We equip offices, schools and small shops with lighting circuits and need our own three-phase lighting panelboard: a wall cabinet that splits one feeder into protected branch circuits.
We are a switchgear maker with press, moulding and paint shops; our largest blanking press is 400 t.

1. Volume: 12,000 cabinets a year.
2. Supply: 208Y/120 V, 60 Hz, 225 A, in 4/0 copper cables through a 2 in conduit from below (62.7 mm hole). The feeder's own breaker stands upstream.
3. 42 single-pole spaces; we ship 38 with 20 A breakers and 4 blanked. Neighbouring spaces in a column must be on successive phases.
4. The spaces must also take breakers that customers stock: 19.05 mm wide, line screw M4 at 14.2 mm from the panel's centreline or a 6.35 mm plug-on tab, and a foot that grips a 3 mm rail at 89 mm.
5. One breaker must be replaceable with hand tools, leaving its neighbours in place.
6. Breakers to UL 489: carry 20 A in 40 °C air, trip at 27 A, interrupt 10 kA, and trip with the handle held ON.
7. For every space a neutral terminal of its own and a place for an earth wire, both for 12 AWG.
8. UL 67 spacings: 19 mm through air and 31.8 mm over surfaces between phases, 12.7 mm to earthed metal. At least 178 mm of cable bending space at every feeder lug.
9. Bus temperature rise at most 50 K at full load, with no vents, because the rooms are dusty.
10. Wall space 560 mm wide and 1,000 mm high; at most 175 mm from the wall. Mass at most 40 kg, for two fitters.
11. It hangs in public corridors: with the door locked, nobody may reach a screw or hinge that opens it. The door opens at least 100 degrees. With it open, fingers must not reach live metal (IP20).

---

**What 225 A and 10 kA ask of the bus**

- Section: UL 67 allows aluminium 750 A per square inch, so 225 A needs 194 mm². Copper at 1,000 A needs 145 mm².
- Fault force: 10 kA gives a first peak of about 17 kA. With bars at 52.4 mm centres, 2×10⁻⁷ × 17,000² / 0.0524 = 1,100 N per metre pushes neighbours apart.
- Heat: I allow 90 W of loss. Without vents, and with its back to the wall, it leaves through 0.87 m² of steel: 90 / (0.87 × 9 W/m²K) is about 11.5 K of rise in the steel.

**Fitting 42 spaces on the wall**

| Choice | Kept | Alternative | Why it loses |
|---|---|---|---|
| Breaker columns | two of 21, 400 mm high | one of 42 | 800 + 178 bending + 55 lug = 1,033 mm, over the 1,000 limit before any top gutter |
| Phase bars | side by side | one behind another | two more layers of 6.35 + 19 air add 51 mm of depth: about 205 against 175 |
| Bar metal | aluminium, 0.78 kg for three | copper at 145 mm², 1.86 kg | heavier, and saves under 2 mm of depth |
| Insulating pan | seven bases of three rows | one moulding 400 × 195 | seven times the area to fill and keep flat; even seamless, its surface path stays short |
| Holding the front | clamps inside the door recess | screws through the border | their heads are in public reach |

The box is 508 × 904 × 146 mm. Both columns are centred 51 mm from the middle, and about 143 mm remains beside each for branch wires.

**Depth, layer by layer**

From the box's back, the rails' face is at 31.5 mm, the bars' front at 40.35, the barriers' tops at 62.35, the dead front at 115 and the trim at 146. The handles swing to about 135, clear of the door. Toothed M6 washers on the four mounting studs bring the interior forward.

**Bars, taps and kerbs**

Each bar is 31.75 × 6.35 = 202 mm². At the 5.2 mm fixing holes above the lugs 169 mm² remains, or 1.33 A/mm². The bars are tapped at every row, so one bar serves any phase.

Copper connectors repeat A, B, C down the stack, and each feeds a left and a right space. On the outer bars' connectors a neck of 6.35 × 2.5 mm carries both poles: 40 / 15.9 = 2.5 A/mm². Necks of this width also serve as the plug-on tabs.

Kerbs in every base stand beside the bars. Over one 57.15 mm module the fault force is 63 N, which bears on an outer kerb 1 mm high and 56.9 long at 1.1 MPa. Fins 63.5 mm high separate the feeder lugs.

**A breaker that opens under a held handle**

An arm tied rigidly to the handle would stay shut with it. So the arm hangs in the handle, and a toggle spring joins it to a latched cradle. Moving the handle carries the arm's pivot across the spring; freeing the cradle carries the spring across the pivot. Either snaps the contacts open.

A bimetal or a magnet pulls the armature that holds the cradle. Estimates, still to be tested: the bimetal's tip moves 1.1 mm at 20 A in 40 °C air and 1.4 mm at 27 A, and the latch frees at 1.25. That leaves 0.15 mm either way, so each breaker is calibrated by an M3 screw and locked by a nut.

Four steel plates cut the arc into five. Gas leaves by a channel toward the side gutter. The case is 18.8 mm wide in its 19.05 mm space.

**Neutral and earth**

The left side has 30 neutral ways and the right 12, on bars stepped 12 mm in depth. The earth bar has 21 ways for two wires each.

**A front with nothing to undo**

The door lies flush in the trim. Its cranked hinges turn on pins behind the border, and six M5 clamp screws sit in the recess behind the door. Two hooks and two rests hold the front while the clamps are drawn back. The hinges swing through notches that would let a finger past the dead front's edge, so on that side a wing carries the edge 81 mm further out.

The trim is blanked in one stroke: about 4,800 mm of cut × 2 mm × 300 MPa = 2.9 MN, or 295 t. Sheet of 3 mm would need about 440 t, beyond our press.

**Materials and processes**

| Pieces | Material | Process and what it asks |
|---|---|---|
| Box, end walls, rails, brackets | galvanised steel DX51D | die-cut, folded; drawn collars give thin sheet enough thread |
| Trim, door, frames, dead front | steel DC01, powder coated | blanked; frames folded or roll formed, then spot welded |
| Clamp bars | steel C45 | stamped, tempered to act as springs |
| Bases, barriers, cap, neutral supports, handles | PBT-GF30 V0 | injection moulded; 0.5° draft |
| Breaker case, cover | BMC | injection-moulded thermoset |
| Fillers; neutral cover | PC V0 | moulded with snap legs; die-cut |
| Bus bars | aluminium 6101-T6 | sawn, drilled, tapped, tinned |
| Lugs, terminal bars | aluminium 6061-T6 | extruded, sawn, drilled, tinned |
| Connectors, straps, contact arm | copper ETP | stamped; all but the arm tinned |
| Contact tips | tungsten-copper | pressed, sintered, silver-backed for brazing |
| Cradle, armature, yoke, splitter plates | steel DC01 | stamped; latch edges case hardened and ground |
| Rail clips, coil springs | spring steel | multi-slide formed; coiled |
| Latch, lock housing | zinc | die-cast, pin holes reamed |

Bought: lock cylinder, studs, nuts, screws, washers, spacers, retaining clips, pins, rivets, bushings, tie mounts and directory pocket.

**Order of assembly**

1. Weld the end walls and mounting studs to the box; fit the earth parts.
2. Join the mains base to rails and brackets, slide in the seven bases, then fit bars, cap, barriers, connectors, neutral and lugs.
3. Bolt the interior into the box.
4. Build each breaker in its open case, rivet, calibrate, press it on its rail and screw it to its connector.
5. Wire; fit dead front and fillers.
6. Weld frames and hinge leaves to trim and door, paint both, fit clamps and lock, hang the door on its pins, then hook the front on and clamp it.

**Check against the brief**

| Need | Verdict |
|---|---|
| 1 Volume | tooling suits it; not costed |
| 2 Supply | feeder hole met, 62.7 mm; current to be tested: the full bar has 202 against 194 mm², but 169 at its fixing holes, and the copper neutral strap 77, or 52 at its neck beside the lug, against 145 |
| 3 Spaces, phase order | met: 42, with 38 breakers and 4 fillers, repeating every three rows |
| 4 Stocked breakers | met on the given sizes: 19.05 mm pitch, M4 at 14.2, tabs of 6.35, rail at 89; this is 3.2 thick at its root and 2.9 near its top, so the fit is to be tested |
| 5 Replacement | met: with front and dead front off, one line screw, one wire, then pull |
| 6 Trip and 10 kA | to be tested |
| 7 Terminals | met: 42 neutral terminals, and 21 earth terminals for two wires each |
| 8 Air between bars | met, 20.65 mm |
| 8 Other phase spacings | missed: 20.65 mm over the surface at the bases' seams; neighbouring connectors come within 6.35, and line screws' tips within 5.7 of the middle bar, with only the barriers' plastic between; the outer bars pass 6.5 from the inner neutral bars, and the right one 5.7 from the neutral strap, behind fins |
| 8 To earth | missed at the breaker: 6.65 mm along its seam to the dead front; the neutral strap lies 2.5 mm over the right rail, on its support's floor |
| 8 Bending space | met: main lugs 230 mm, neutral lug 182.5, earth lug 429.5 across the box |
| 9 Bus rise | not shown: only the steel's rise, 11.5 K, is estimated; the bars' rise above it must be worked out, then tested |
| 10 Size, mass | met: 508 × 906 over the bushings, 154.7 from wall to tag rivets, about 33 kg |
| 11 Locked front, door | met; opens 113 degrees |
| 11 Fingers | to be tested: window gaps are 0.6 mm; from the hinge notches the wing's outer edge is 85 mm off, beyond an 80 mm finger, and its ends are 77 mm off, with only insulated wiring about 30 mm deeper |

**Trade-offs I accept for now**

- The spacings must be proved through the barriers, fins and support floors or lengthened before listing. The bases need ribbed, overlapping seams, the barriers walls and floors, and the neutral supports fins and floors, thick enough to count in place of air under UL 67, and the dead front an insulating sheet behind it. Still to be worked out are the seams' profile, the plastic's thickness and room for the sheet, since the breakers' shoulders stand only 0.5 mm behind the dead front.
- The neutral lug sits low to clear its terminals. A 4/0 cable passes the bracket beside it with under 1 mm to spare. This stays open: the bracket needs an edge guard or must move outward, so that it can't chafe the cable. The wide right riser pushes the lug down too, and a box 889 mm high would leave the cable 167.5 mm to bend in. So box and trim reach 15 mm further down: 167.5 + 15 = 182.5 mm.
- One phase's neutrals should be spread over both sides, but installers may not do so. The left riser can then return the full 225 A and needs 225 / 3.5 = 64 mm², and the right one, with nine ways of 20 A, needs 180 / 3.5 = 51 mm². Risers 11 mm wide would have 38.5 mm² and carry about 135 A. In 3.5 mm copper with a 4 mm screw hole they are therefore 22.5 and 19 mm wide, which leaves (22.5 − 4) × 3.5 = 65 mm² and (19 − 4) × 3.5 = 52 mm². The 3.5 A/mm² is still to be tested. Between the neutral lug and the right riser the strap stays over that: for about 3.5 mm of its length it is only 15 mm wide, or 52 mm², and all twelve ways on that side pass there, up to 225 A or 4.3 A/mm². The heat test must cover this neck too. Bars, strap or risers that fail the heat test must grow to the full 194 or 145 mm², holes deducted.
- Arc pressure may open the breaker's seam slightly; a lapped lip covers most of it toward the bus. Four rivets would leave 52 mm between the two on either side of the contacts, so a fifth, in the corner between the fixed contact and the line end, holds the seam there. It is still to be proved at 10 kA.

The model below doesn't have the overlapping seams, the thicker barriers and neutral supports, or the insulating sheet yet. The spacings must be put right before it is released.

design.py (build123d, millimetres) builds the pieces and their assembly, and ends with product, the parts list, where each made piece names the folder of its shop programs. Its other words: bodies: what moves as one, the first standing still; joins: how the copies of a body hold; joints: a tree, each at 0 in the pose drawn; after: joints that move first; holds_by: the pair that keeps a setting, or hand, or load; stops: copies that meet at the end of a range; followers: pushed along until they touch; springs: their two ends; order: each copy with the way it comes from, and how far; show: about six seconds of the product at work; stands: false if it is held, hung or bolted down; mounted: what a wall, door or bench holds; pushed: stays until it is moved on; yearly: how many are made in a year; spec: the ratings, loads, sizes and flows of such a product; aside: pushed off its place meanwhile; tools: tool points with their payload; harnesses: wires and cables with their ends, holds and runs, cut to length. Part 1 of 5:

FILE: design.py
"""Three-phase lighting panelboard: 208Y/120 V, 225 A main lugs, 42 spaces, 38 bolt-on breakers of 20 A."""
from itertools import pairwise
from math import asin, atan2, cos, degrees, radians, sin, sqrt, tan

from build123d import *


# Pieces are drawn lying on their backs: X across the cabinet, Y up it, Z toward the door.
# A name in _Z is a height over the floor, one in _DEPTH a distance from the box's back.
SIDES = (-1, 1)
DRAFT = 0.5
WALL, WEB, ROOT, MOULD_PLAY = 2.5, 1.8, 0.6, 0.25
M3, M4, M5, M6 = 3, 4, 5, 6
COARSE = {M3: 0.5, M4: 0.7, M5: 0.8, M6: 1}
TAPPING_PILOT, TAPPING_CLEAR, M4_PILOT, M4_CLOSE, M4_CLEAR, M5_PILOT = 3.8, 5.2, 3.3, 4.3, 4.5, 4.2
CONICAL_D, CONICAL_THICK, TOOTHED_M4, TOOTHED_M5, TOOTHED_M6 = 9, 1, 0.5, 0.6, 0.7
BOSS_D, BOSS_LENGTH, BOSS_PILOT = 10, 12, 4.1
STUD_HOLE, PRESS, BLANK_CORNER, DRILL_POINT = 6, 0.03, 0.7, 118
STUD_RIBS, STUD_HEAD, STUD_HEAD_HEIGHT, STUD_COUNTERSINK = STUD_HOLE + 3 * PRESS, 9.4, 1.3, 10.6

# Box
WIDTH, HEIGHT, SUMP = 508, 904, 15
MID_Z = (HEIGHT + SUMP) / 2  # middle of door and rails; below them the box is SUMP longer, so that the neutral cable can bend
BOX_DEPTH, SHEET, LIP, END_FLANGE, END_RELIEF = 146, 1.5, 19, 16, 4
FOOT_HEIGHT, FOOT_FLAT, FOOT_HOLE = 4, 23, 10
FOOT_X, FOOT_Y = 188.5, 363
FEET = [(side * FOOT_X, end * FOOT_Y) for side in SIDES for end in SIDES]
KEYHOLE_Y, KEYHOLE_FLAT, KEYHOLE_EYE, KEYHOLE_SLOT, KEYHOLE_LENGTH = 355, 44, 13.5, 9, 17.5
BRIDGES = [(-210, 63.5), (-195, -63.5), (195, 63.5), (210, -63.5)]
BRIDGE_LENGTH, BRIDGE_WIDTH, BRIDGE_HEIGHT = 20, 4.5, 3.5
MOUNT_X, MOUNT_Y, MOUNT_HOLE, WELD_HEAD, WELD_HEAD_HEIGHT = 133.5, 381, 6.2, 14, 2.2
LEVELLER_DEPTH, LEVELLER_THICK, LEVELLER_COLLAR, LEVELLER_D, LEVELLER_TEETH, LEVELLER_NOTCH = 4, 4, 2, 32, 8, 7
CONDUIT_SMALL, CONDUIT_LARGE, CONDUIT_FEEDER = 22.2, 28.2, 62.7  # UL 50 knockouts for 1/2, 3/4 and 2 in conduit
CONDUIT_PITCH, CONDUITS = 84, 5
CONDUIT_XS, REAR_CONDUIT_XS = ([(k - (count - 1) / 2) * CONDUIT_PITCH for k in range(count)] for count in (CONDUITS, CONDUITS + 1))
ENTRY_XS = [CONDUIT_XS[k] for k in (0, 1, 3)]
BUSHING_BORE, BUSHING_RIM, BUSHING_HEAD, BUSHING_LENGTH = 17.4, 1.3, 1.6, 9
CONDUIT_DEPTH, CONDUIT_REAR_DEPTH, KNOCKOUT_STEP, GUTTER_X = 75, 38, 0.8, 140
TIE_MOUNT_Z, TIE_MOUNT_DEPTH, TIE_MOUNT, TIE_MOUNT_HEIGHT = 553, 99, 28, 5.5
TIE_MOUNT_PAD, TIE_MOUNT_SADDLE, TIE_MOUNT_RIB, TIE_MOUNT_HOLE, TIE_SLOT = 2, 18, (7, 18), 3, 5.2
EARTH_TIE_XS, EARTH_TIE_Z = (-35, 175), 867

# Branch wires of 12 AWG, loaded to four fifths of their breakers' 20 A
CIRCUIT_AMPS, WIRE_SET, PAIR_SET, WIRE_LANE, WIRE_BEND, FORK_Z = 16, 2.1, 3.6, 7, 22, HEIGHT - 42
WIRE_CUT_Z, WIRE_DROP, TIE_LEAD_IN, NEUTRAL_LEAD_IN = HEIGHT + 8, 50, 80, 60

# Ground bar, and the lug for the feeder's earth wire
GROUND_X, GROUND_Y, GROUND_PITCH, GROUND_WAYS, GROUND_FIXING = 230, 177, 7.94, 23, 5
GROUND_YS = [k * GROUND_PITCH for k in range(-(GROUND_WAYS // 2), GROUND_WAYS // 2 + 1) if abs(k) != GROUND_FIXING]
GROUND_SPAN, GROUND_COLLAR = 2 * GROUND_FIXING * GROUND_PITCH, 1.4
GROUND_HOLES = [(side * GROUND_X, end * GROUND_Y + k * GROUND_SPAN / 2) for side in SIDES for end in SIDES for k in SIDES]
EARTH_STUD_X, EARTH_STUD_Z = 205, 36
GROUND_LUG_WIDTH, GROUND_LUG_HEIGHT, GROUND_LUG_TANG = 19, 22, 5
GROUND_LUG_HEEL, GROUND_LUG_FACE, GROUND_LUG_MOUTH = 9, -10, -28
GROUND_LUG_BORE, GROUND_LUG_BORE_HEIGHT, GROUND_LUG_DEEP = 10, 10.5, 14.5
GROUND_LUG_SCREW_D, GROUND_LUG_SCREW_PITCH, GROUND_LUG_SCREW_LENGTH, GROUND_LUG_SCREW_PROUD = 10, 1.5, 12, 1.5
GROUND_LUG_SCREW_Y = (GROUND_LUG_FACE + GROUND_LUG_MOUTH) / 2
GROUND_PIP, GROUND_PIP_HEIGHT, GROUND_PIP_SET = 5, 0.9, 23
GROUND_PIPS = [(EARTH_STUD_X - GROUND_PIP_SET, EARTH_STUD_Z - MID_Z + side * (GROUND_LUG_WIDTH + GROUND_PIP + 0.5) / 2) for side in SIDES]

# Rails and dead front
RAIL_THICK, RAIL_LENGTH = 2, 790
RAIL_INNER, RAIL_WEB, RAIL_OUTER, RAIL_SCREW_X = 97.5, 119, 145, 106
RAIL_FOOT_DEPTH, RAIL_DEPTH = LEVELLER_DEPTH + LEVELLER_THICK, 31.5
RAIL_SPARE_ZS = (760, 699, 687.5, 606.5, 534, 385, 140.5)
RAIL_FOOT_HOLES = ((196, 4), (214, 5.5), (268, 4), (363, 5))
RAIL_SLOT_Y, RAIL_SLOT, RAIL_STUD_HOLE = 287.5, (10, 6), 7
BRACKET_ZS, BRACKET_WIDTH, BRACKET_TOE, BRACKET_CORNER, BRACKET_COLLAR = (152.5, 739), 16, 6, 3, 1.4
BRACKET_SOLE, BRACKET_NOTCH = RAIL_THICK + SHEET, BRACKET_WIDTH + 1
DEAD_FRONT_DEPTH, DEAD_FRONT_SCREW_X = 115, 85.5
DEAD_FRONT_WIDTH, DEAD_FRONT_LENGTH, DEAD_FRONT_FLANGE, WINDOW_PLAY = 254, 762, 12, 0.6
WING_X, WING_SET = 207, 6
FILLER_WALL, FILLER_ROOM, FILLER_LAP, FILLER_LEG, FILLER_LEG_HALF, FILLER_REACH, FILLER_BARB = 1.5, 5, 2, 1.1, 5, 5, 0.5

# Bus stack
POLE, ROWS, PHASES = 19.05, 21, 3
MODULE = PHASES * POLE
STACK_Z = 526
STACK_TOP_Z, STACK_BOTTOM_Z = STACK_Z + ROWS * POLE / 2, STACK_Z - ROWS * POLE / 2
ROW_ZS = [STACK_TOP_Z - (k + 0.5) * POLE for k in range(ROWS)]
MODULE_ZS = ROW_ZS[1::PHASES]
MODULE_HALF = (MODULE - MOULD_PLAY) / 2
BASE_HALF = RAIL_INNER - 0.2
BUS_PITCH, BUS_WIDTH, BUS_THICK, BUS_OVERRUN = 52.4, 31.75, 6.35, 7
BUS_XS = (-BUS_PITCH, 0, BUS_PITCH)
FLOOR_DEPTH = RAIL_DEPTH + WALL
BUS_DEPTH = FLOOR_DEPTH + BUS_THICK
TAB_X, TAB_LENGTH, SIDE_WALL = 106, 18, 7
SKIRT, UNDER_LIP, UNDER_LIP_YS, UNDER_LIP_SET = 8, 4, (12, 26), RAIL_THICK + MOULD_PLAY
KERB_X, KERB_INNER, KERB_OUTER, TIP_GROOVE, TIP_GROOVE_DEEP = BUS_WIDTH / 2 + 0.15, 3, 1, 6, 0.8
CLIP_RAIL_X, CLIP_RAIL_WIDTH, CLIP_RAIL_HEIGHT, CLIP_RAIL_CROWN = 89, 3.2, 17.5, 1.4
SILL_X, SILL_HEIGHT = 78.5, 6
BUTTRESS, BUTTRESS_Y, BUTTRESS_LOW, BUTTRESS_HIGH, TAB_RIB_LOW, TAB_RIB_HIGH = 1.4, 6.9, 5, 12, 0.5, 6.5
BARRIER_HALF, BARRIER_HEIGHT, BARRIER_FLOOR, BARRIER_END, BARRIER_GAP = 40, 22, 2, 1.4, 1
BARRIER_POST_X, BARRIER_POST, BARRIER_RIB, PAD_RIB_XS, STAB_RIB_XS, STAB_RIB_HALF = 23, 3, 1.2, (8.4, 11.4), (25.7, 28.7), 6.5
FOOT_WINDOW_HALF, KEEL_X, KEEL = 9.2, KERB_X + 1.5 * WEB + 0.1, 6
CAP_HALF, CAP_LENGTH, CAP_RIM, CAP_STOP_HEIGHT = 94, 16.5, 3, 15
HOOD_HALF, HOOD_LENGTH, HOOD_ROUND, HOOD_NOTCH, HOOD_NOTCH_Y = 72, 21.5, 3, 11.5, 12
HOOD_ROOM, HOOD_MOUTH = WALL + BUS_THICK + MOULD_PLAY, BUS_WIDTH / 2 + 0.8
CONNECTOR_THICK, CONNECTOR_RADIUS, CONNECTOR_FOOT = 2.5, 2, 8.4
CONNECTOR_WIDTH, CENTRE_CONNECTOR_WIDTH, STAB_WIDTH = 12.7, 9.5, 6.35
PAD_HALF, PAD_HEIGHT, STAB_HALF, STAB_HEIGHT, LINE_SCREW_X = 17.3, 11.5, 30.5, 15, 14.2
STAB_KNEE_X, STAB_RAMP, SADDLE_TOP_X, SADDLE_FOOT_X = PAD_HALF + 3, 4, 9, 7.3

# Mains end; _Y counts up from the lug studs
MAINS_Z = 274
BUS_END_Y, BUS_TOP_Y, BUS_SCREW_YS = -17.5, STACK_TOP_Z + BUS_OVERRUN - MAINS_Z, (26, 42.5)
MAINS_SCREW_Y, DECK_Y, APRON_Y, APRON_HALF = 37.5, 26.5, -129.5, 94
FIN_HEIGHT, FIN_THICK, FIN_POST, FIN_POST_YS = 63.5, 3.2, 5, (48.5, 18, -31.5, -60.5)
DECK_BEAD_Y, DECK_BEAD = 43, 1
APRON_RIB_YS, APRON_SKIRT, BUS_SEAT_X, STRAP_SEAT_Y = (BRACKET_ZS[0] - MAINS_Z, -60, -10), 7.5, 11, 8
LUG_RIB_Y, LUG_RIB_HEIGHT, LEDGE_YS = -23, 12, (-50, -36)
LUG_WIDTH, LUG_HEIGHT, LUG_TANG = 25.4, 28.6, 6.35
LUG_HEEL, LUG_FACE, LUG_MOUTH, LUG_CORNER = 12.5, -14.5, -42.5, 1
LUG_HOLE, LUG_BORE, LUG_BORE_HEIGHT, LUG_DRILL, LUG_DEEP = 6.4, 17, 15, 15.9, 18.5
LUG_SCREW_D, LUG_SCREW_PITCH, LUG_SCREW_LENGTH, LUG_SCREW_PROUD = 17.46, 1.588, 19, 5
LUG_SCREW_POINT, LUG_PIN, LUG_PIN_LENGTH, LUG_PIN_DEEP, LUG_PIN_X, LUG_PIN_Y = (3, 4), 5, 6, 3, 7, -12
LUG_SCREW_Y = (LUG_FACE + LUG_MOUTH) / 2
LUG_WASHER_D, LUG_WASHER_THICK, LUG_NUT_FLATS, LUG_NUT_HEIGHT, LUG_NUT_CROWN = 22, 2, 13, 6.5, 1.5
NEUTRAL_LUG_X, NEUTRAL_LUG_Y = 87, -47.5
SUPPORT_INNER, SUPPORT_OUTER, SUPPORT_YS, SUPPORT_FIN_YS = 68.5, 117, (-109, 16), (-65.5, 26)
SUPPORT_SCREW_X, SUPPORT_SCREW_Y, SUPPORT_PEG_Y = 110.5, -3, -96
TOWER_YS, TOWER_HALF, TOWER_ROUND, SUPPORT_RIB_X = (12.5, 21), 6.6, 1.5, 89
NICHE_YS, NICHE_HALF, NEUTRAL_SLIDE = (12, 18.8), 4.7, 6
STRAP_THICK, STRAP_WIDTH, STRAP_Y, STRAP_TOE, STRAP_CORNER = 3.5, 22, -77, 6, 1.5
STRAP_DEPTH, TOE_HOLE = FLOOR_DEPTH + STRAP_THICK, (-77, -87.5)
COVER_HALF, COVER_YS, COVER_THICK = 66, (-96.5, -63.5), 1
BAR_WIDTH, BAR_HEIGHT, BAR_BORE, BAR_BORE_HEIGHT, BAR_END = 8.5, 15, 5.3, 8, 4.5
MIDDLE_BAR_X, BAR_STEP = 91, 12
BAR_XS = [MIDDLE_BAR_X + k * (BAR_WIDTH + STRAP_THICK) for k in (-1, 0, 1)]
WAY, FIRST_WAY_Y, LONG_WAYS, SHORT_WAYS = 8.4, 4, 10, 3
RISER_WIDTHS, RISER_EDGE, RISER_RADIUS, BAR_WASHER, BAR_SCREW_HEAD = (22.5, 19), 5.5, 4.5, 8, 2.2
TERMINAL_D, TERMINAL_PITCH, TERMINAL_THREAD, TERMINAL_PROUD = 6.35, 0.907, 7, 1.4
TERMINAL_DRILL, TERMINAL_DEEP = 5.4, 7.6

# Front; depths of its pieces count from the trim's back
FRONT_THICK = 2
DOOR_WIDTH, DOOR_HEIGHT, DOOR_CORNER, DOOR_GAP, DOOR_SWING = 252, 754, 5.5, 1.5, 113
TAG_Z, TAG_LENGTH, TAG_WIDTH, TAG_THICK, TAG_RIVET_PITCH, TAG_RIVET_HOLE = 872, 88, 26, 1.5, 78.5, 2.1
FRAME_OUTER, FRAME_STEP, FRAME_INNER, FRAME_SHELF, FRAME_REACH = 140, 120, 93.5, 9, 28
HINGE_STEP, FRAME_HALF, END_FRAME_HALF, END_FRAME_FLANGE = 125.5, 376, 130, 19.5
END_FRAME_Y = FRAME_HALF + 0.5
HINGE_X, HINGE_YS, HINGE_PIN, HINGE_LENGTH, HINGE_KNURL = 146, (-280, 280), 5, 80, 12
HINGE_HEAD, HINGE_HEAD_HEIGHT, HINGE_FLOAT = 8, 1.5, 0.75
FIXED_LEAF_THICK, FIXED_LEAF_LENGTH, LEAF_THICK, LEAF_WIDTH, CURL = 2.5, 24, 2, 54, 280
CRANK, CRANK_KNEE, CRANK_REACH = 23.5, 13, 40
HINGE_SET = HINGE_PIN / 2 + FIXED_LEAF_THICK
HINGE_NOTCH_X = 104.5
CLAMP_YS, CLAMP_SCREW_X, CLAMP_TRAVEL, CLAMP_SLOT, CLAMP_RELEASE = (-340, 70, 340), 112.5, 10, 5.3, 1080
CLAMP_THICK, CLAMP_WIDTH, CLAMP_TAIL, CLAMP_COLLAR, SPACER_D, SPACER_LENGTH = 2.5, 18, 14, 1.5, 9.5, 8
CLAMP_TAIL_X, CLAMP_KNEE_X, CLAMP_OVERBEND, CLAMP_PAD_XS, CLAMP_TIP, CLAMP_TIP_DROP = -30, 12, 3, (-6, 4.5), 4, 1.5
PRY_SLOT_XS, PRY_SLOT = (-26, -22.5), 6
CLAMP_SET = FRAME_SHELF + SHEET + SPACER_LENGTH
RETAINER_D, RETAINER_THICK, RETAINER_TEETH, RETAINER_SLIT = 11.5, 0.3, 6, (3, 0.6)
RETAINER_SET = CLAMP_SET + CLAMP_THICK + CLAMP_COLLAR + COARSE[M5] * CLAMP_RELEASE / 360
REST_WIDTH, REST_FOOT, REST_REACH, REST_PLAY, HANGER_LAP, HANGER_GAP = 30, 22, 12, 0.8, 8, 2
REST_X, HANGER_REACH = WIDTH / 2 - LIP - REST_PLAY - REST_WIDTH / 2, REST_REACH + SHEET + REST_PLAY
CARD_Y, CARD_WIDTH, CARD_HEIGHT, CARD_THICK, CARD_PROUD, POCKET_SEAM = 200, 120, 220, 0.5, 10, 6

# Lock
LOCK_X, LOCK_WIDTH, LOCK_HEIGHT, LOCK_GAP = -80, 21, 53.5, 0.8
THUMB_MARGIN, THUMB_GROOVE, THUMB_GROOVE_DEEP = 2, 3, 0.5
LATCH_PIVOT, LATCH_SWING, LATCH_FACE, LATCH_CHEEK, LOCK_PIN, LATCH_PIN_LENGTH = 4, 21, 2.4, 7.5, 3, 24
CATCH_SET, CATCH_LENGTH, CATCH_ROOT_X = 21.5, 16, -1.7
KEEPER_YS, KEEPER_FLAT_Y, KEEPER_TIP_Y, KEEPER_EASE, KEEPER_CUT, KEEPER_PLAY = (-2.5, 9), 1.2, 3.5, 0.7, 6, 0.5
CYLINDER_Y, BEZEL_D, CYLINDER_D, CYLINDER_SET, PLUG_D = 13.5, 17, 14, 13, 11
KEYWAY_LENGTH, KEYWAY_WIDTH, KEYWAY_DEEP, KEYWAY_MOUTH = 8, 1.8, 10, 5.6
CAM_SET, CAM_THICK, CAM_SQUARE, CAM_HUB, CAM_WIDTH, CAM_REACH, CAM_THREAD, CAM_PLAY, KEY_TURN = 14.1, 2, 6, 15, 7, 12.6, 8, 0.4, 90
HOUSING_HALF, HOUSING_YS, HOUSING_WALL, HOUSING_FLOOR, HOUSING_NOTCH = 10.1, (-28, 31), 2, 20.5, 4.5
LOCK_STUD_Y, LOCK_STUD_SEAT, LOCK_FLANGE = 42, 6, 12
LOCK_STUDS = [(0, end * LOCK_STUD_Y) for end in SIDES]
LOCK_SPRING_Y, LOCK_SPRING_D, LOCK_SPRING_PIP, LOCK_SPRING_PIP_HEIGHT, ZINC_ROOT = -14, 7, 4.5, 2, 0.4

# Breaker, drawn about a point under its handle with X toward the load end, Y toward the door and Z through the pole
BREAKERS = 38
BREAKER_AMPS = 20
POLE_X, POLE_DEPTH = 51, 88
CASE_HALF, ROOM_HALF = 9.4, 7.4
CASE_LINE_END, CASE_LOAD_END, CASE_STEP_X, CASE_STEP_Y = -29.5, 58.5, 48.5, -8.5
CASE_SHOULDER, NOSE_HALF, NOSE_TOP = DEAD_FRONT_DEPTH - POLE_DEPTH - 0.5, 17, 32
CASE_SOLE = RAIL_DEPTH + CLIP_RAIL_HEIGHT - POLE_DEPTH
CASE_CHIN, CASE_CORNER, CASE_PLAY = BUS_DEPTH + BARRIER_HEIGHT - POLE_DEPTH + 0.15, 0.8, 0.1
CASE_THROAT_XS, CASE_THROAT_Y, WORKS_HALF = (-8.8, -7.3, -3), -31.5, ROOM_HALF - 2 * CASE_PLAY
CLIP_PLACE = Pos(CLIP_RAIL_X - POLE_X, CASE_SOLE)
CASE_FOOT_XS, CASE_FOOT_DROP, CASE_FOOT_HALF, CASE_FOOT_NOTCH = (-9.5, 6.5), 5.5, 6, 3.6
CLIP_THICK, CLIP_WIDTH, CLIP_RADIUS, CLIP_WAIST, CLIP_REACH, CLIP_LEAN, CLIP_LIP, CLIP_FLARE, CLIP_ROOM = 0.5, 8, 2, 2.4, 8, 22, 2.8, 30, 0.7
CASE_RIVETS, CASE_RIVET_D, CASE_RIVET_SEAT, CASE_RIVET_GRIP = [(-25, 8), (12, 22), (10.5, -29.5), (34.5, -30.8), (-23.2, -12)], 2.5, 4.8, 15.4
CASE_PEGS, CASE_PEG = [(-19, 8), (31.4, -40)], 2
SEAM_WALL, SEAM_LIP, SEAM_LAP, SEAM_PLAY, SEAM_GAP_XS = 2.8, 1.3, 2, 0.15, (-27, -9.5)
VENT_Y, VENT_X, VENT_HALF, BAFFLE_X, BAFFLE_YS, BAFFLE_RAMP = CASE_SOLE + SEAM_WALL, 21, 4, 5.5, (-32.5, -25), 2
TRIP_FLOOR_Y, TRIP_LEDGE_Y, TRIP_STEP_X, TRIP_STEP_Y, TRIP_FIN_XS, TRIP_FIN_Y = -28, 4.5, 18.5, -26.5, (26, 28.4), 7.5
ROOM_THROAT_XS, PILLAR_HALF, ANVIL_X, ANVIL_Y = (-6.1, -5, -1.1, 1.9), 3.5, -16, -19
WIRE_ENTRY, LUG_SCREW_ENTRY, CALIBRATION_HOLE, CALIBRATION_WELL = 6, 5.6, 3.4, 9
HANDLE_PIVOT, HANDLE_LEAN, OVERTRAVEL, KNOB_HALF, KNOB_TOP, TRUNNION, TRUNNION_END = (0, 23), 17, 2, 3.5, 24, 3, 9
DRUM_R, DRUM_WALL, CHEEK_ANGLE, CHEEK_HALF, CHEEK_NECK, CHEEK_REACH = 7, 2, -7, 3.2, 12, 19
KNOB_RECESS_Y, KNOB_RECESS_LENGTH, KNOB_RECESS_WIDTH, KNOB_RECESS_DEEP, TIE_HOLE_Y, TIE_HOLE = 15, 14, 3.2, 2.5, 19.5, 2
CRADLE_PIVOT, CRADLE_POST, CRADLE_BOSS, CRADLE_SWING, CRADLE_RESET = (-9.5, -4.5), 3.2, 6.4, 25, 3
CRADLE_HOOK, CRADLE_EYE, CRADLE_FOOT, RESET_R, RESET_PIN, RESET_PIN_LENGTH = (0, 9.5), 2, 5, 16.8, 2, 14
CRADLE_BACK, CRADLE_ARCH = [(18, 0), (6, 14.5), (-1, 14.5)], [(-7.5, 6), (5.5, 8.7)]
LATCH_Y, LATCH_TOOTH, LATCH_REST, LATCH_BITE, LATCH_SLOT, LATCH_SLOT_END = -3, 1.2, 3, 0.5, 3.5, 2
BUFFER_XS, BUFFER_TOP, BUFFER_LAP, BUFFER_HORN_TOP, BUFFER_HORN_SET = (10.5, 18), -13, 1, -9.5, 2.3
ARM_PIVOT_R, ARM_LEAN, ARM_THICK, ARM_HALF, ARM_RADIUS, ARM_EYE, ARM_THROAT = 18, 16.5, 1, 4.5, 0.8, 2.6, (-4, -4)
HOOK_R, HOOK_TAB_YS, HOOK_NOTCH, HOOK_LIP, HOOK_TAB_END = 23, (-27, -20), 1.6, 1.2, -2.6
KICK_AT, KICK_SLOPE, KICK_RAMP = 19, 25, (-1.2, 2.6)
PIVOT_D, PIVOT_HEAD, PIVOT_HEAD_HEIGHT, PIVOT_PRESS = 2, 3.4, 0.7, 0.02
ARMATURE_PIVOT, ARMATURE_POST, ARMATURE_SWING, MAGNET_GAP = (20.1, 19), 2.5, 10, 0.25
ARMATURE_EYE, ARMATURE_FOLD_YS, ARMATURE_CHEEK, ARMATURE_TAIL, TRIP_GAP = 3.2, (9.3, 14), 2.8, 1.2, 0.1
ARMATURE_HOOK_YS, ARMATURE_HOOK_END, ARMATURE_RELIEF = (-25.8, -21.2), -2, 0.8
YOKE_THICK, YOKE_YS, YOKE_BACK_X, YOKE_LEAD, YOKE_PEG, YOKE_PEGS = 2, (-18, 5), 38.5, 0.5, 2, [(29, -13), (29, 0)]
LEVER_HALF, STEEL, COPPER, STRIP_RADIUS = 3.5, 1.2, 1.5, 1.2
CONTACT_X, CONTACT_Y, CONTACT_HALF, TIP_D, TIP_THICK, TIP_CROWN = -10.2, -17, 3, 5, 1.2, 0.3
LINE_STRAP_WIDTH, LOAD_STRAP_WIDTH, LOAD_HEAD_WIDTH, CALIBRATION_COLLAR, CALIBRATION_OVERBEND = 8.5, 6, 11, 1.3, 1
LINE_FOOT_Y, LINE_RUN_Y, LINE_TOE, LINE_HEEL = BUS_DEPTH + PAD_HEIGHT - POLE_DEPTH, -22.4, 5, 5.7
LINE_THICK, LINE_RAMP, LINE_RELIEF, LINE_HEAD_ROUND = 1.2, 60, 2, 3
BIMETAL_X, BIMETAL_THICK, BIMETAL_WIDTH, BIMETAL_YS = 29, 1.1, 9.5, (-26, 16)
LOAD_LEG_X, LOAD_TOP_Y, LOAD_RUN_Y, CALIBRATION_Y, CALIBRATION_LENGTH, LOAD_LEG_PLAY = 41.5, 19, -26.25, 12, 16, 0.3
RETURN_Y, RETURN_SEAT_X, RETURN_D, RETURN_PIP, RETURN_PIP_HEIGHT = 11, 27, 4, 3, 0.7
LOAD_LUG_X, LOAD_LUG_YS, LOAD_LUG_LENGTH, LOAD_LUG_WIDTH, LOAD_WIRE_Y, LOAD_SCREW_LENGTH = 52.4, (-31.5, -16), 8, 11.4, -23.5, 8
SPLITTERS, SPLITTER_X, SPLITTER_PITCH, SPLITTER_THICK, SPLITTER_YS, CHUTE_HALF, CHUTE_RIM = 4, -4.5, 2.5, 0.8, (-28, -16), 5.5, 2
TOGGLE_D, TOGGLE_WIRE, TOGGLE_NECK = 6, 0.9, 4.6
PIGTAIL_WELD_R, PIGTAIL_LEANS, PIGTAIL_LOOP, PIGTAIL_LEVEL, PIGTAIL_LENGTH = 8, (55, 20), (11, -21), -4.5, 42
SPLITTER_XS = [SPLITTER_X + k * SPLITTER_PITCH for k in range(SPLITTERS)]
HANDLE_OFF = 2 * HANDLE_LEAN
HANDLE_SWING = HANDLE_OFF + OVERTRAVEL
HANDLE_PLACE, CHEEK = Pos(*HANDLE_PIVOT) * Rot(0, 0, HANDLE_LEAN), Rot(0, 0, CHEEK_ANGLE)
RESET_PIN_AT = (HANDLE_PLACE * CHEEK * Rot(0, 0, -HANDLE_OFF) * Pos(-CHEEK_HALF - RESET_PIN / 2, -RESET_R)).position
ARM_PIVOT = (HANDLE_PLACE * CHEEK * Pos(0, -ARM_PIVOT_R)).position
ARM_PLACE = Pos(ARM_PIVOT) * Rot(0, 0, -ARM_LEAN)
ARM_HOOK = (ARM_PLACE * Pos(0, -HOOK_R)).position
TOGGLE_WAY = (Vector(CRADLE_HOOK) - ARM_HOOK).normalized()
TOGGLE_FROM, TOGGLE_TO = ARM_HOOK - TOGGLE_WAY * TOGGLE_WIRE, Vector(CRADLE_HOOK) + TOGGLE_WAY * TOGGLE_WIRE


# Sketches and features that many pieces share

def outline(points, plane=Plane.XY):
    with BuildSketch(plane) as sketch:
        Polygon(*points, align=None)
    return sketch.sketch


def round_corners(sketch, radius, sharp):
    fillet([v for v in sketch.vertices() if all(v.distance_to(p) > 0.01 for p in sharp)], radius)


def rounded(points, radius, plane=Plane.XY, sharp=()):
    with BuildSketch(plane) as sketch:
        Polygon(*points, align=None)
        round_corners(sketch, radius, sharp)
    return sketch.sketch


def patch(x0, x1, y0, y1, z=0):
    with BuildSketch(Plane.XY.offset(z)) as sketch:
        with Locations(((x0 + x1) / 2, (y0 + y1) / 2)):
            Rectangle(abs(x1 - x0), abs(y1 - y0))
    return sketch.sketch


def discs(points, d, plane=Plane.XY):
    with BuildSketch(plane) as sketch:
        with Locations(*points):
            Circle(d / 2)
    return sketch.sketch


def level(z):
    return Plane.XY.offset(z)


def strip(path, thick, radius, plane=Plane.XY):
    """Section of a folded sheet: path is its middle line, radius the inside of every bend."""
    points = [Vector(p) for p in path]
    ways = [(b - a).normalized() for a, b in pairwise(points)]
    lefts = [Vector(-way.Y, way.X) * thick / 2 for way in ways]
    with BuildSketch(plane) as sketch:
        with BuildLine():
            for side in SIDES:
                here = points[0] + lefts[0] * side
                for k, corner in enumerate(points[1:-1]):
                    setback = (radius + thick / 2) * tan(radians(ways[k].get_angle(ways[k + 1])) / 2)
                    start = corner - ways[k] * setback + lefts[k] * side
                    Line(here, start)
                    here = corner + ways[k + 1] * setback + lefts[k + 1] * side
                    TangentArc(start, here, tangent=ways[k])
                Line(here, points[-1] + lefts[-1] * side)
            for k in (0, -1):
                Line(points[k] + lefts[k], points[k] - lefts[k])
        make_face()
    return sketch.sketch


def drafted(sketch, height, mode=Mode.ADD, angle=DRAFT):
    """A moulded wall, boss or pocket: it narrows away from its sketch, downward if height is negative."""
    for face in sketch.faces():
        with BuildPart() as body:
            extrude(face, height)
            draft(body.faces() - body.faces().filter_by(Plane.XY), Plane(face.center(), z_dir=(0, 0, height)), angle)
        add(body.part, mode=mode)


def along_x(y, x0, x1, z=0, thick=WEB):
    return patch(x0, x1, y - thick / 2, y + thick / 2, z)


def along_y(x, y0, y1, z=0, thick=WEB):
    return patch(x - thick / 2, x + thick / 2, y0, y1, z)


def gusset(y, low, high, z, thick=WEB):
    """A rib along X whose top slopes; low and high are X and height at its two ends."""
    with BuildPart() as rib:
        drafted(along_x(y, low[0], high[0], z, thick), high[1])
        pierce(outline([(low[0], z + low[1]), (high[0], z + high[1]), (low[0], z + high[1])], Plane.XZ))
    add(rib.part)


def round_roots(part, z, up=1, radius=ROOT):
    """Blends the walls, ribs and bosses that rise from the floor at that height; up = -1 for those that hang from it."""
    def on_floor(shape):
        return all(abs(v.Z - z) < 0.001 for v in shape.vertices())

    floor = {edge for face in part.faces() if on_floor(face) and face.normal_at().Z * up > 0 for edge in face.edges()}
    fillet([edge for face in part.faces() if (face.center().Z - z) * up > 0.01 for edge in face.edges() if edge in floor], radius)


def pierce(sketch, reach=200):
    extrude(sketch, reach, both=True, mode=Mode.SUBTRACT)


def turned(points):
    revolve(outline(points, Plane.XZ), Axis.Z)


def mirrored(path):
    return path + [(-x, y) for x, y in reversed(path)]


# Box

BOX_PATH = mirrored([(WIDTH / 2 - LIP, BOX_DEPTH - SHEET / 2), ((WIDTH - SHEET) / 2, BOX_DEPTH - SHEET / 2), ((WIDTH - SHEET) / 2, SHEET / 2)])


def make_box():
    keyholes = [(0, end * KEYHOLE_Y) for end in SIDES]
    reach, side = BRIDGE_LENGTH / 2 + 2, BRIDGE_WIDTH / 2
    arch = mirrored([(reach, SHEET / 2), (BRIDGE_LENGTH / 2, SHEET / 2), (BRIDGE_LENGTH / 2 - BRIDGE_HEIGHT, BRIDGE_HEIGHT + SHEET / 2)])
    with BuildPart() as part:
        extrude(strip(BOX_PATH, SHEET, SHEET, Plane.XZ.offset(SUMP / 2)), HEIGHT / 2, both=True)
        # Embossed feet stand the box off the wall; their slopes are 45 degrees and have no blends
        for places, flat in ((FEET, FOOT_FLAT), (keyholes, KEYHOLE_FLAT)):
            for z, mode in ((0, Mode.ADD), (SHEET, Mode.SUBTRACT)):
                with Locations(*[(x, y, z - FOOT_HEIGHT / 2) for x, y in places]):
                    Cone(flat / 2, flat / 2 + FOOT_HEIGHT, FOOT_HEIGHT, mode=mode)
        # Lanced bridges for cable ties
        for x, y in BRIDGES:
            pierce(patch(x - side, x + side, y - reach, y + reach), 10)
            extrude(strip(arch, SHEET, SHEET / 2, Plane((x, y, 0), (0, 1, 0), (1, 0, 0))), side, both=True)
        # Drawn collars give the ground bar's screws four threads
        extrude(discs(GROUND_HOLES, M4_PILOT + SHEET), -GROUND_COLLAR)
        # Two half-sheared pips keep the ground lug from turning
        extrude(discs(GROUND_PIPS, GROUND_PIP), SHEET + GROUND_PIP_HEIGHT)
        extrude(discs(GROUND_PIPS, GROUND_PIP), GROUND_PIP_HEIGHT, mode=Mode.SUBTRACT)
        with BuildSketch() as holes:
            with Locations(*FEET):
                Circle(FOOT_HOLE / 2)
            with Locations(*keyholes):
                SlotCenterToCenter(KEYHOLE_LENGTH, KEYHOLE_SLOT, rotation=90)
            with GridLocations(0, 2 * KEYHOLE_Y - KEYHOLE_LENGTH, 1, 2):
                Circle(KEYHOLE_EYE / 2)
            with GridLocations(2 * MOUNT_X, 2 * MOUNT_Y, 2, 2):
                Circle(MOUNT_HOLE / 2)
            with Locations((EARTH_STUD_X, EARTH_STUD_Z - MID_Z)):
                Circle(STUD_HOLE / 2)
            with Locations(*GROUND_HOLES):
                Circle(M4_PILOT / 2)
        pierce(holes.sketch, 10)
    return part.part


def end_wall(knockouts, entries):
    """Lies on Y = 0 with its four flanges toward +Y; spot welded inside the box."""
    mid, side = SHEET / 2, WIDTH / 2 - 1.5 * SHEET
    back, front, half = 1.5 * SHEET, BOX_DEPTH - mid, BOX_DEPTH / 2
    with BuildPart() as part:
        extrude(strip(mirrored([(side, END_FLANGE), (side, mid)]), SHEET, SHEET, level(3 * SHEET)), BOX_DEPTH - 5 * SHEET)
        extrude(strip([(END_FLANGE, back), (mid, back), (mid, half)], SHEET, SHEET, Plane.YZ), side - END_RELIEF, both=True)
        extrude(strip([(LIP, front), (mid, front), (mid, half)], SHEET, SHEET, Plane.YZ), WIDTH / 2 - LIP - 0.5, both=True)
        for d, places in knockouts.items():
            extrude(discs(places, d, Plane.XZ), -SHEET - KNOCKOUT_STEP)
            extrude(discs(places, d, Plane.XZ), -KNOCKOUT_STEP, mode=Mode.SUBTRACT)
        for x in entries:
            pierce(discs([(x, CONDUIT_DEPTH)], CONDUIT_SMALL, Plane.XZ))
    return part.part


REAR_KNOCKOUTS = [(x, CONDUIT_REAR_DEPTH) for x in REAR_CONDUIT_XS]


def make_top_wall():
    shut = [(-x, CONDUIT_DEPTH) for x in CONDUIT_XS if x not in ENTRY_XS]
    return end_wall({CONDUIT_SMALL: shut, CONDUIT_LARGE: REAR_KNOCKOUTS}, [-x for x in ENTRY_XS])


def make_bottom_wall():
    small = [(x, CONDUIT_DEPTH) for x in CONDUIT_XS if x != 0]
    return end_wall({CONDUIT_SMALL: small, CONDUIT_LARGE: REAR_KNOCKOUTS, CONDUIT_FEEDER: [(0, CONDUIT_DEPTH)]}, [])


def make_levelling_washer():
    """Toothed, with a drawn collar tapped M6: a screwdriver turns it to bring the interior forward."""
    with BuildPart() as part:
        with BuildSketch():
            Circle(LEVELLER_D / 2)
            with PolarLocations(LEVELLER_D / 2, LEVELLER_TEETH):
                Circle(LEVELLER_NOTCH / 2, mode=Mode.SUBTRACT)
        extrude(amount=LEVELLER_THICK)
        extrude(discs([(0, 0)], M6 + LEVELLER_THICK), -LEVELLER_COLLAR)
        pierce(discs([(0, 0)], M6))
    return part.part


def make_bushing():
    """Snap bushing for a UL 50 1/2 in conduit hole."""
    r, bore, catch = CONDUIT_SMALL / 2, BUSHING_BORE / 2, -SHEET - 0.1
    with BuildPart() as part:
        turned([(bore, BUSHING_HEAD), (r + BUSHING_RIM, BUSHING_HEAD), (r + BUSHING_RIM, 0), (r - 0.05, 0), (r - 0.05, catch), (r + 0.4, catch),
                (r - 0.6, -BUSHING_LENGTH), (bore, -BUSHING_LENGTH)])
    return part.part


def make_tie_mount():
    pad, half, (crest, foot) = TIE_MOUNT_PAD, TIE_MOUNT_SADDLE / 2, TIE_MOUNT_RIB
    with BuildPart() as part:
        with BuildSketch():
            RectangleRounded(TIE_MOUNT, TIE_MOUNT, pad)
        extrude(amount=pad)
        drafted(patch(-half, half, -half, half, pad), TIE_MOUNT_HEIGHT - pad, angle=45)
        for turn in (45, -45):
            extrude(outline(mirrored([(foot, pad), (crest, TIE_MOUNT_HEIGHT)]), Plane.XZ.rotated((0, 0, turn))), WEB / 2, both=True)
        pierce(discs([(0, 0)], TIE_MOUNT_HOLE))
        for plane in (Plane.XZ, Plane.YZ):
            pierce(outline(mirrored([(TIE_SLOT / 2, pad), (TIE_SLOT / 2, 2 * pad)]), plane))
    return part.part


def terminal_bar(ways, y0, y1, fixings):
    """Extruded bar with a cross bore for 14 to 6 AWG and a 1/4-28 screw at each way. The bar keeps 55 mm2 at a way."""
    with BuildPart() as part:
        extrude(patch(-BAR_WIDTH / 2, BAR_WIDTH / 2, y0, y1), BAR_HEIGHT)
        pierce(discs([(y, BAR_BORE_HEIGHT) for y in ways], BAR_BORE, Plane.YZ))
        extrude(discs([(0, y) for y in ways], TERMINAL_D, level(BAR_HEIGHT)), -TERMINAL_DEEP, mode=Mode.SUBTRACT)
        for y in fixings:
            pierce(discs([(0, y)], M4_CLEAR))
    return part.part


GROUND_LAYOUT = (GROUND_YS, GROUND_YS[0] - BAR_END, GROUND_YS[-1] + BAR_END, [end * GROUND_SPAN / 2 for end in SIDES])


def make_ground_bar():
    """Each of its 21 ways takes one or two earth wires of 14 or 12 AWG."""
    return terminal_bar(*GROUND_LAYOUT)


# Rails and dead front; pieces that stand to one side keep the cabinet's centre line as X = 0

RAIL_PATH = [(RAIL_INNER, -RAIL_THICK / 2), (RAIL_WEB, -RAIL_THICK / 2),
             (RAIL_WEB, RAIL_FOOT_DEPTH - RAIL_DEPTH + RAIL_THICK / 2), (RAIL_OUTER, RAIL_FOOT_DEPTH - RAIL_DEPTH + RAIL_THICK / 2)]
BRACKET_X, BRACKET_RISE = RAIL_INNER - SHEET / 2, DEAD_FRONT_DEPTH - RAIL_DEPTH
BRACKET_PATH = [(RAIL_SCREW_X + BRACKET_TOE, SHEET / 2 - BRACKET_SOLE), (BRACKET_X, SHEET / 2 - BRACKET_SOLE),
                (BRACKET_X, BRACKET_RISE - SHEET / 2), (DEAD_FRONT_SCREW_X - BRACKET_TOE, BRACKET_RISE - SHEET / 2)]
DEAD_FRONT_EDGE = (DEAD_FRONT_WIDTH - SHEET) / 2
DEAD_FRONT_PATH = [(WING_X, -WING_SET - DEAD_FRONT_FLANGE), (WING_X, -WING_SET), (DEAD_FRONT_EDGE, -WING_SET), (DEAD_FRONT_EDGE, SHEET / 2),
                   (-DEAD_FRONT_EDGE, SHEET / 2), (-DEAD_FRONT_EDGE, -DEAD_FRONT_FLANGE)]
WINDOW_HALF = NOSE_HALF + WINDOW_PLAY


def make_right_rail():
    mains = MAINS_Z - MID_Z
    with BuildPart() as part:
        extrude(strip(RAIL_PATH, RAIL_THICK, RAIL_THICK, Plane.XZ), RAIL_LENGTH / 2, both=True)
        with BuildSketch() as holes:
            with Locations(*[(RAIL_SCREW_X, z - MID_Z) for z in RAIL_SPARE_ZS + BRACKET_ZS], (RAIL_SCREW_X, mains + MAINS_SCREW_Y)):
                Circle(TAPPING_CLEAR / 2)
            with Locations(*[(SUPPORT_SCREW_X, mains + y) for y in (SUPPORT_SCREW_Y, SUPPORT_PEG_Y)]):
                Circle(TAPPING_PILOT / 2)
            with Locations((MOUNT_X, 0)):
                for y, d in (*RAIL_FOOT_HOLES, (MOUNT_Y, RAIL_STUD_HOLE)):
                    with GridLocations(0, 2 * y, 1, 2):
                        Circle(d / 2)
                with GridLocations(0, 2 * RAIL_SLOT_Y, 1, 2):
                    SlotOverall(*RAIL_SLOT, rotation=90)
            # Notches clear the brackets' bends, so that these stand close to the rail, beside the neutral feeder's way.
            # The upper one runs out to the end, where the cap slides in with its brackets
            for z, length in zip(BRACKET_ZS, (BRACKET_NOTCH, RAIL_LENGTH)):
                with Locations((RAIL_INNER, z - MID_Z - BRACKET_NOTCH / 2)):
                    RectangleRounded(2 * SHEET, length, BLANK_CORNER, align=(Align.CENTER, Align.MIN))
        pierce(holes.sketch)
    return part.part


def other_hand(piece):
    with BuildPart() as part:
        add(piece)
        mirror(about=Plane.YZ, mode=Mode.REPLACE)
    return part.part


def make_left_rail():
    return other_hand(make_right_rail())


def make_bracket():
    """Its foot lies under the rail's flange. A drawn collar at each end gives over three threads to the screws that earth the dead front."""
    with BuildPart() as part:
        extrude(strip(BRACKET_PATH, SHEET, SHEET, Plane.XZ), BRACKET_WIDTH / 2, both=True)
        chamfer(part.edges().filter_by(Axis.Z).group_by(Axis.X)[0], BRACKET_CORNER)
        extrude(discs([(RAIL_SCREW_X, 0)], M5_PILOT + SHEET, level(-BRACKET_SOLE)), -BRACKET_COLLAR)
        pierce(discs([(RAIL_SCREW_X, 0)], M5_PILOT))
        extrude(discs([(DEAD_FRONT_SCREW_X, 0)], M4 + SHEET, level(BRACKET_RISE)), -SHEET - BRACKET_COLLAR)
        pierce(discs([(DEAD_FRONT_SCREW_X, 0)], M4))
    return part.part


def make_dead_front():
    """Leaves only the breakers' noses in reach; a wing on the hinge side, set back to clear the cranked leaves, backs their notches."""
    with BuildPart() as part:
        extrude(strip(DEAD_FRONT_PATH, SHEET, SHEET, Plane.XZ), DEAD_FRONT_LENGTH / 2, both=True)
        with BuildSketch() as holes:
            with Locations((0, STACK_Z - MID_Z)), GridLocations(2 * POLE_X, 0, 2, 1):
                Rectangle(2 * WINDOW_HALF, ROWS * POLE + 2 * WINDOW_PLAY)
            with Locations(*[(side * DEAD_FRONT_SCREW_X, z - MID_Z) for side in SIDES for z in BRACKET_ZS]):
                Circle(M4_CLEAR / 2)
        pierce(holes.sketch)
    return part.part


FILLER_END, FILLER_CATCH, FILLER_LEAN = WINDOW_HALF - 0.1, -SHEET - MOULD_PLAY, 0.1
FILLER_LEG_EDGE = [(FILLER_LEG_HALF, FILLER_ROOM), (FILLER_LEG_HALF - FILLER_LEAN, -FILLER_REACH)]


def make_filler():
    """Stands on the dead front by its sides, whose skirts keep it from sliding down the window; its two ends snap behind this."""
    end, top, lean, inside = FILLER_END, FILLER_ROOM + FILLER_WALL, FILLER_LEAN, CASE_HALF - FILLER_WALL
    leg = [(end - lean, top), (end, FILLER_CATCH), (end + FILLER_BARB, FILLER_CATCH), (end + FILLER_BARB, FILLER_CATCH - 0.5), (end - lean, -FILLER_REACH),
           (end - FILLER_LEG, -FILLER_REACH), (end - FILLER_LEG - lean, FILLER_ROOM)]
    slit = [*FILLER_LEG_EDGE, (CASE_HALF, -FILLER_REACH), (CASE_HALF, FILLER_ROOM)]
    with BuildPart() as part:
        extrude(outline(mirrored(leg), Plane.XZ), inside, both=True)
        fillet(part.edges().filter_by(Axis.Y).group_by(Axis.Z)[-2], ROOT)
        for side in SIDES:
            pierce(outline([(side * y, z) for y, z in slit], Plane.YZ))
        with BuildPart() as sides:
            drafted(patch(-end - FILLER_LAP, end + FILLER_LAP, -CASE_HALF, CASE_HALF), top)
            fillet(sides.edges().filter_by(Axis.Y).group_by(Axis.Z)[-1], FILLER_WALL)
            drafted(patch(-2 * end, 2 * end, -inside, inside), top, Mode.SUBTRACT)
        for side in SIDES:
            drafted(patch(FILLER_LAP - end, end - FILLER_LAP, side * inside, side * CASE_HALF), -WALL)
    return part.part

# Bus stack

def make_bus_base():
    """Three rows of the insulating pan. Tabs over and lips under the rails' flanges hold it; Z = 0 on the rails."""
    h, edge = MODULE_HALF, BASE_HALF - WALL / 2
    with BuildPart() as part:
        extrude(patch(0, BASE_HALF, -h, h), WALL)
        # Sill, round-topped rail for the clips of 3/4 in poles, side wall and skirt
        drafted(along_y(SILL_X, -h, h, WALL), SILL_HEIGHT)
        drafted(along_y(CLIP_RAIL_X, -h, h, WALL, CLIP_RAIL_WIDTH), CLIP_RAIL_HEIGHT - WALL)
        fillet(part.edges().filter_by(Axis.Y).group_by(Axis.Z)[-1], CLIP_RAIL_CROWN)
        drafted(along_y(edge, -h, h, WALL, WALL), SIDE_WALL)
        drafted(along_y(edge, -h, h, 0, WALL), -SKIRT)
        # Cross ribs
        for end in SIDES:
            drafted(along_x(end * POLE / 2, -WALL, edge), -SKIRT)
        split(bisect_by=Plane.YZ)
        round_roots(part, WALL)
        round_roots(part, 0, -1)
        extrude(along_x(0, edge, TAB_X, thick=TAB_LENGTH), WALL)
        for end in SIDES:
            # Two buttresses at each space brace the rail and take the breaker's foot between them
            for y in (-POLE, 0, POLE):
                gusset(y + end * BUTTRESS_Y, (SILL_X, BUTTRESS_LOW), (CLIP_RAIL_X, BUTTRESS_HIGH), WALL, BUTTRESS)
            gusset(end * (TAB_LENGTH - WEB) / 2, (TAB_X, TAB_RIB_LOW), (edge, TAB_RIB_HIGH), WALL)
            extrude(patch(edge, BASE_HALF + UNDER_LIP, *(end * y for y in UNDER_LIP_YS), -UNDER_LIP_SET), -WALL)
        # Kerbs hold the bars against fault forces; a groove clears the screw tips
        for x, high in ((KERB_X + WEB / 2, KERB_INNER), (BUS_PITCH - KERB_X - WEB / 2, KERB_INNER), (BUS_PITCH + KERB_X + WEB / 2, KERB_OUTER)):
            drafted(along_y(x, -h, h, WALL), high)
        mirror(about=Plane.YZ)
        for x in BUS_XS:
            extrude(along_y(x, -h, h, WALL, TIP_GROOVE), -TIP_GROOVE_DEEP, mode=Mode.SUBTRACT)
    return part.part


def make_barrier():
    """Three cells for one connector of each phase; Z = 0 on the bus bars."""
    h, half, floor = (MODULE - BARRIER_GAP) / 2, BARRIER_HALF, BARRIER_FLOOR
    end_y, foot = h - BARRIER_END / 2, CENTRE_CONNECTOR_WIDTH / 2 + 0.15
    pad, stab = PAD_HEIGHT - CONNECTOR_THICK - floor, STAB_HEIGHT - CONNECTOR_THICK - floor
    with BuildPart() as part:
        extrude(patch(-half, half, -h, h), floor)
        for side in SIDES:
            drafted(along_x(side * end_y, -half, half, floor, BARRIER_END), BARRIER_HEIGHT - floor)
            drafted(along_x(side * POLE / 2, -half, half, floor), BARRIER_HEIGHT - floor)
            # A keel stands between the bars
            drafted(along_y(side * KEEL_X, -h, h), -KEEL)
            drafted(discs([(side * BARRIER_POST_X, end * POLE / 2) for end in SIDES], BARRIER_POST, level(floor)), BARRIER_HEIGHT - floor)
            # Paired ribs carry the outer connectors' pads and guide the centre one; the higher ribs back the plug-on stabs
            for x in PAD_RIB_XS:
                for end in SIDES:
                    drafted(along_y(side * x, end * foot, end * end_y, floor, BARRIER_RIB), pad)
            for x, reach in zip(STAB_RIB_XS, (end_y, STAB_RIB_HALF)):
                drafted(along_y(side * x, -reach, reach, floor, BARRIER_RIB), stab)
        round_roots(part, floor)
        round_roots(part, 0, -1)
        pierce(patch(-FOOT_WINDOW_HALF, FOOT_WINDOW_HALF, -foot, foot))
    return part.part


def rail_ear(side, y, half, drop):
    """Lug that lies drop behind a rail's face, with a boss for a screw and a seat for a bracket's collar."""
    step, wide, under, screw = half - WALL / 2, BOSS_D + 2, -drop - WALL, [(side * RAIL_SCREW_X, y)]
    drafted(along_y(side * step, y - wide / 2, y + wide / 2, 0, WALL), under - SKIRT / 2)
    extrude(along_x(y, side * step, side * RAIL_SCREW_X, -drop, BOSS_D), -WALL)
    extrude(discs(screw, BOSS_D, level(-drop)), -WALL)
    drafted(discs(screw, BOSS_D, level(under)), WALL - BOSS_LENGTH)
    drafted(along_x(y, side * step, side * RAIL_SCREW_X, under), -SKIRT / 2)
    drafted(discs(screw, BOSS_PILOT, level(-drop)), -BOSS_LENGTH, Mode.SUBTRACT)
    extrude(discs(screw, M5_PILOT + SHEET + 2 * MOULD_PLAY, level(-drop)), -BRACKET_COLLAR - MOULD_PLAY, mode=Mode.SUBTRACT)


CAP_SCREW_Y = BRACKET_ZS[1] - STACK_TOP_Z


def hood_mouth(x):
    return along_y(x, -WALL, BUS_OVERRUN + 1, thick=2 * HOOD_MOUTH)


def make_top_cap():
    """Hood over the bars' upper ends; Y = 0 at the top of the stack, Z = 0 on the rails."""
    top, pocket = HOOD_ROOM + WALL, BUS_PITCH - 2 * (HOOD_MOUTH + WALL)
    with BuildPart() as part:
        drafted(patch(-CAP_HALF, CAP_HALF, 0, CAP_LENGTH), WALL + CAP_RIM)
        for side in SIDES:
            drafted(patch(side * (HOOD_HALF - 1), side * (CAP_HALF - WALL), -WALL, CAP_LENGTH - WALL, WALL + CAP_RIM), -CAP_RIM, Mode.SUBTRACT)
        drafted(patch(-HOOD_HALF, HOOD_HALF, 0, HOOD_LENGTH), top)
        fillet(part.edges().filter_by(Axis.X).group_by(Axis.Z)[-1].sort_by(Axis.Y)[-1], HOOD_ROUND)
        # Cored from behind
        for x in BUS_XS:
            drafted(along_y(x, BUS_OVERRUN + 1 + WEB, HOOD_LENGTH - WALL, thick=2 * (HOOD_HALF - BUS_PITCH - WALL)), HOOD_ROOM, Mode.SUBTRACT)
        for side in SIDES:
            drafted(along_y(side * BUS_PITCH / 2, HOOD_NOTCH_Y, HOOD_LENGTH + WALL, top, HOOD_NOTCH), -top, Mode.SUBTRACT)
            drafted(along_y(side * BUS_PITCH / 2, WALL, HOOD_NOTCH_Y - WALL, thick=pocket), HOOD_ROOM, Mode.SUBTRACT)
        round_roots(part, HOOD_ROOM, -1)
        for x in BUS_XS:
            drafted(hood_mouth(x), HOOD_ROOM, Mode.SUBTRACT)
        for side in SIDES:
            # A wall closes the end of each breaker rail
            drafted(patch(side * (HOOD_HALF - 1), side * (CAP_HALF - WALL / 2), 0, WALL), CAP_STOP_HEIGHT)
            rail_ear(side, CAP_SCREW_Y, CAP_HALF, BRACKET_SOLE)
    return part.part


def stud_seat(x, y):
    """Hole for a lug's stud, countersunk from behind."""
    with BuildPart() as seat:
        turned([(0, 0), (STUD_COUNTERSINK / 2, 0), (STUD_HOLE / 2, (STUD_COUNTERSINK - STUD_HOLE) / 2), (STUD_HOLE / 2, BUS_THICK), (0, BUS_THICK)])
    add(Pos(x, y) * seat.part, mode=Mode.SUBTRACT)


def make_bus_bar():
    """Tapped M4 at every row, so that one bar serves any phase; the origin is under its M6 stud."""
    with BuildPart() as part:
        extrude(patch(-BUS_WIDTH / 2, BUS_WIDTH / 2, BUS_END_Y, BUS_TOP_Y), BUS_THICK)
        pierce(discs([(0, z - MAINS_Z) for z in ROW_ZS], M4))
        pierce(discs([(0, y) for y in BUS_SCREW_YS], TAPPING_CLEAR))
        extrude(discs([(LUG_PIN_X, LUG_PIN_Y)], LUG_PIN, level(BUS_THICK)), -STRAP_THICK, mode=Mode.SUBTRACT)
        stud_seat(0, 0)
    return part.part


PAD_MID, STAB_MID = PAD_HEIGHT - CONNECTOR_THICK / 2, STAB_HEIGHT - CONNECTOR_THICK / 2
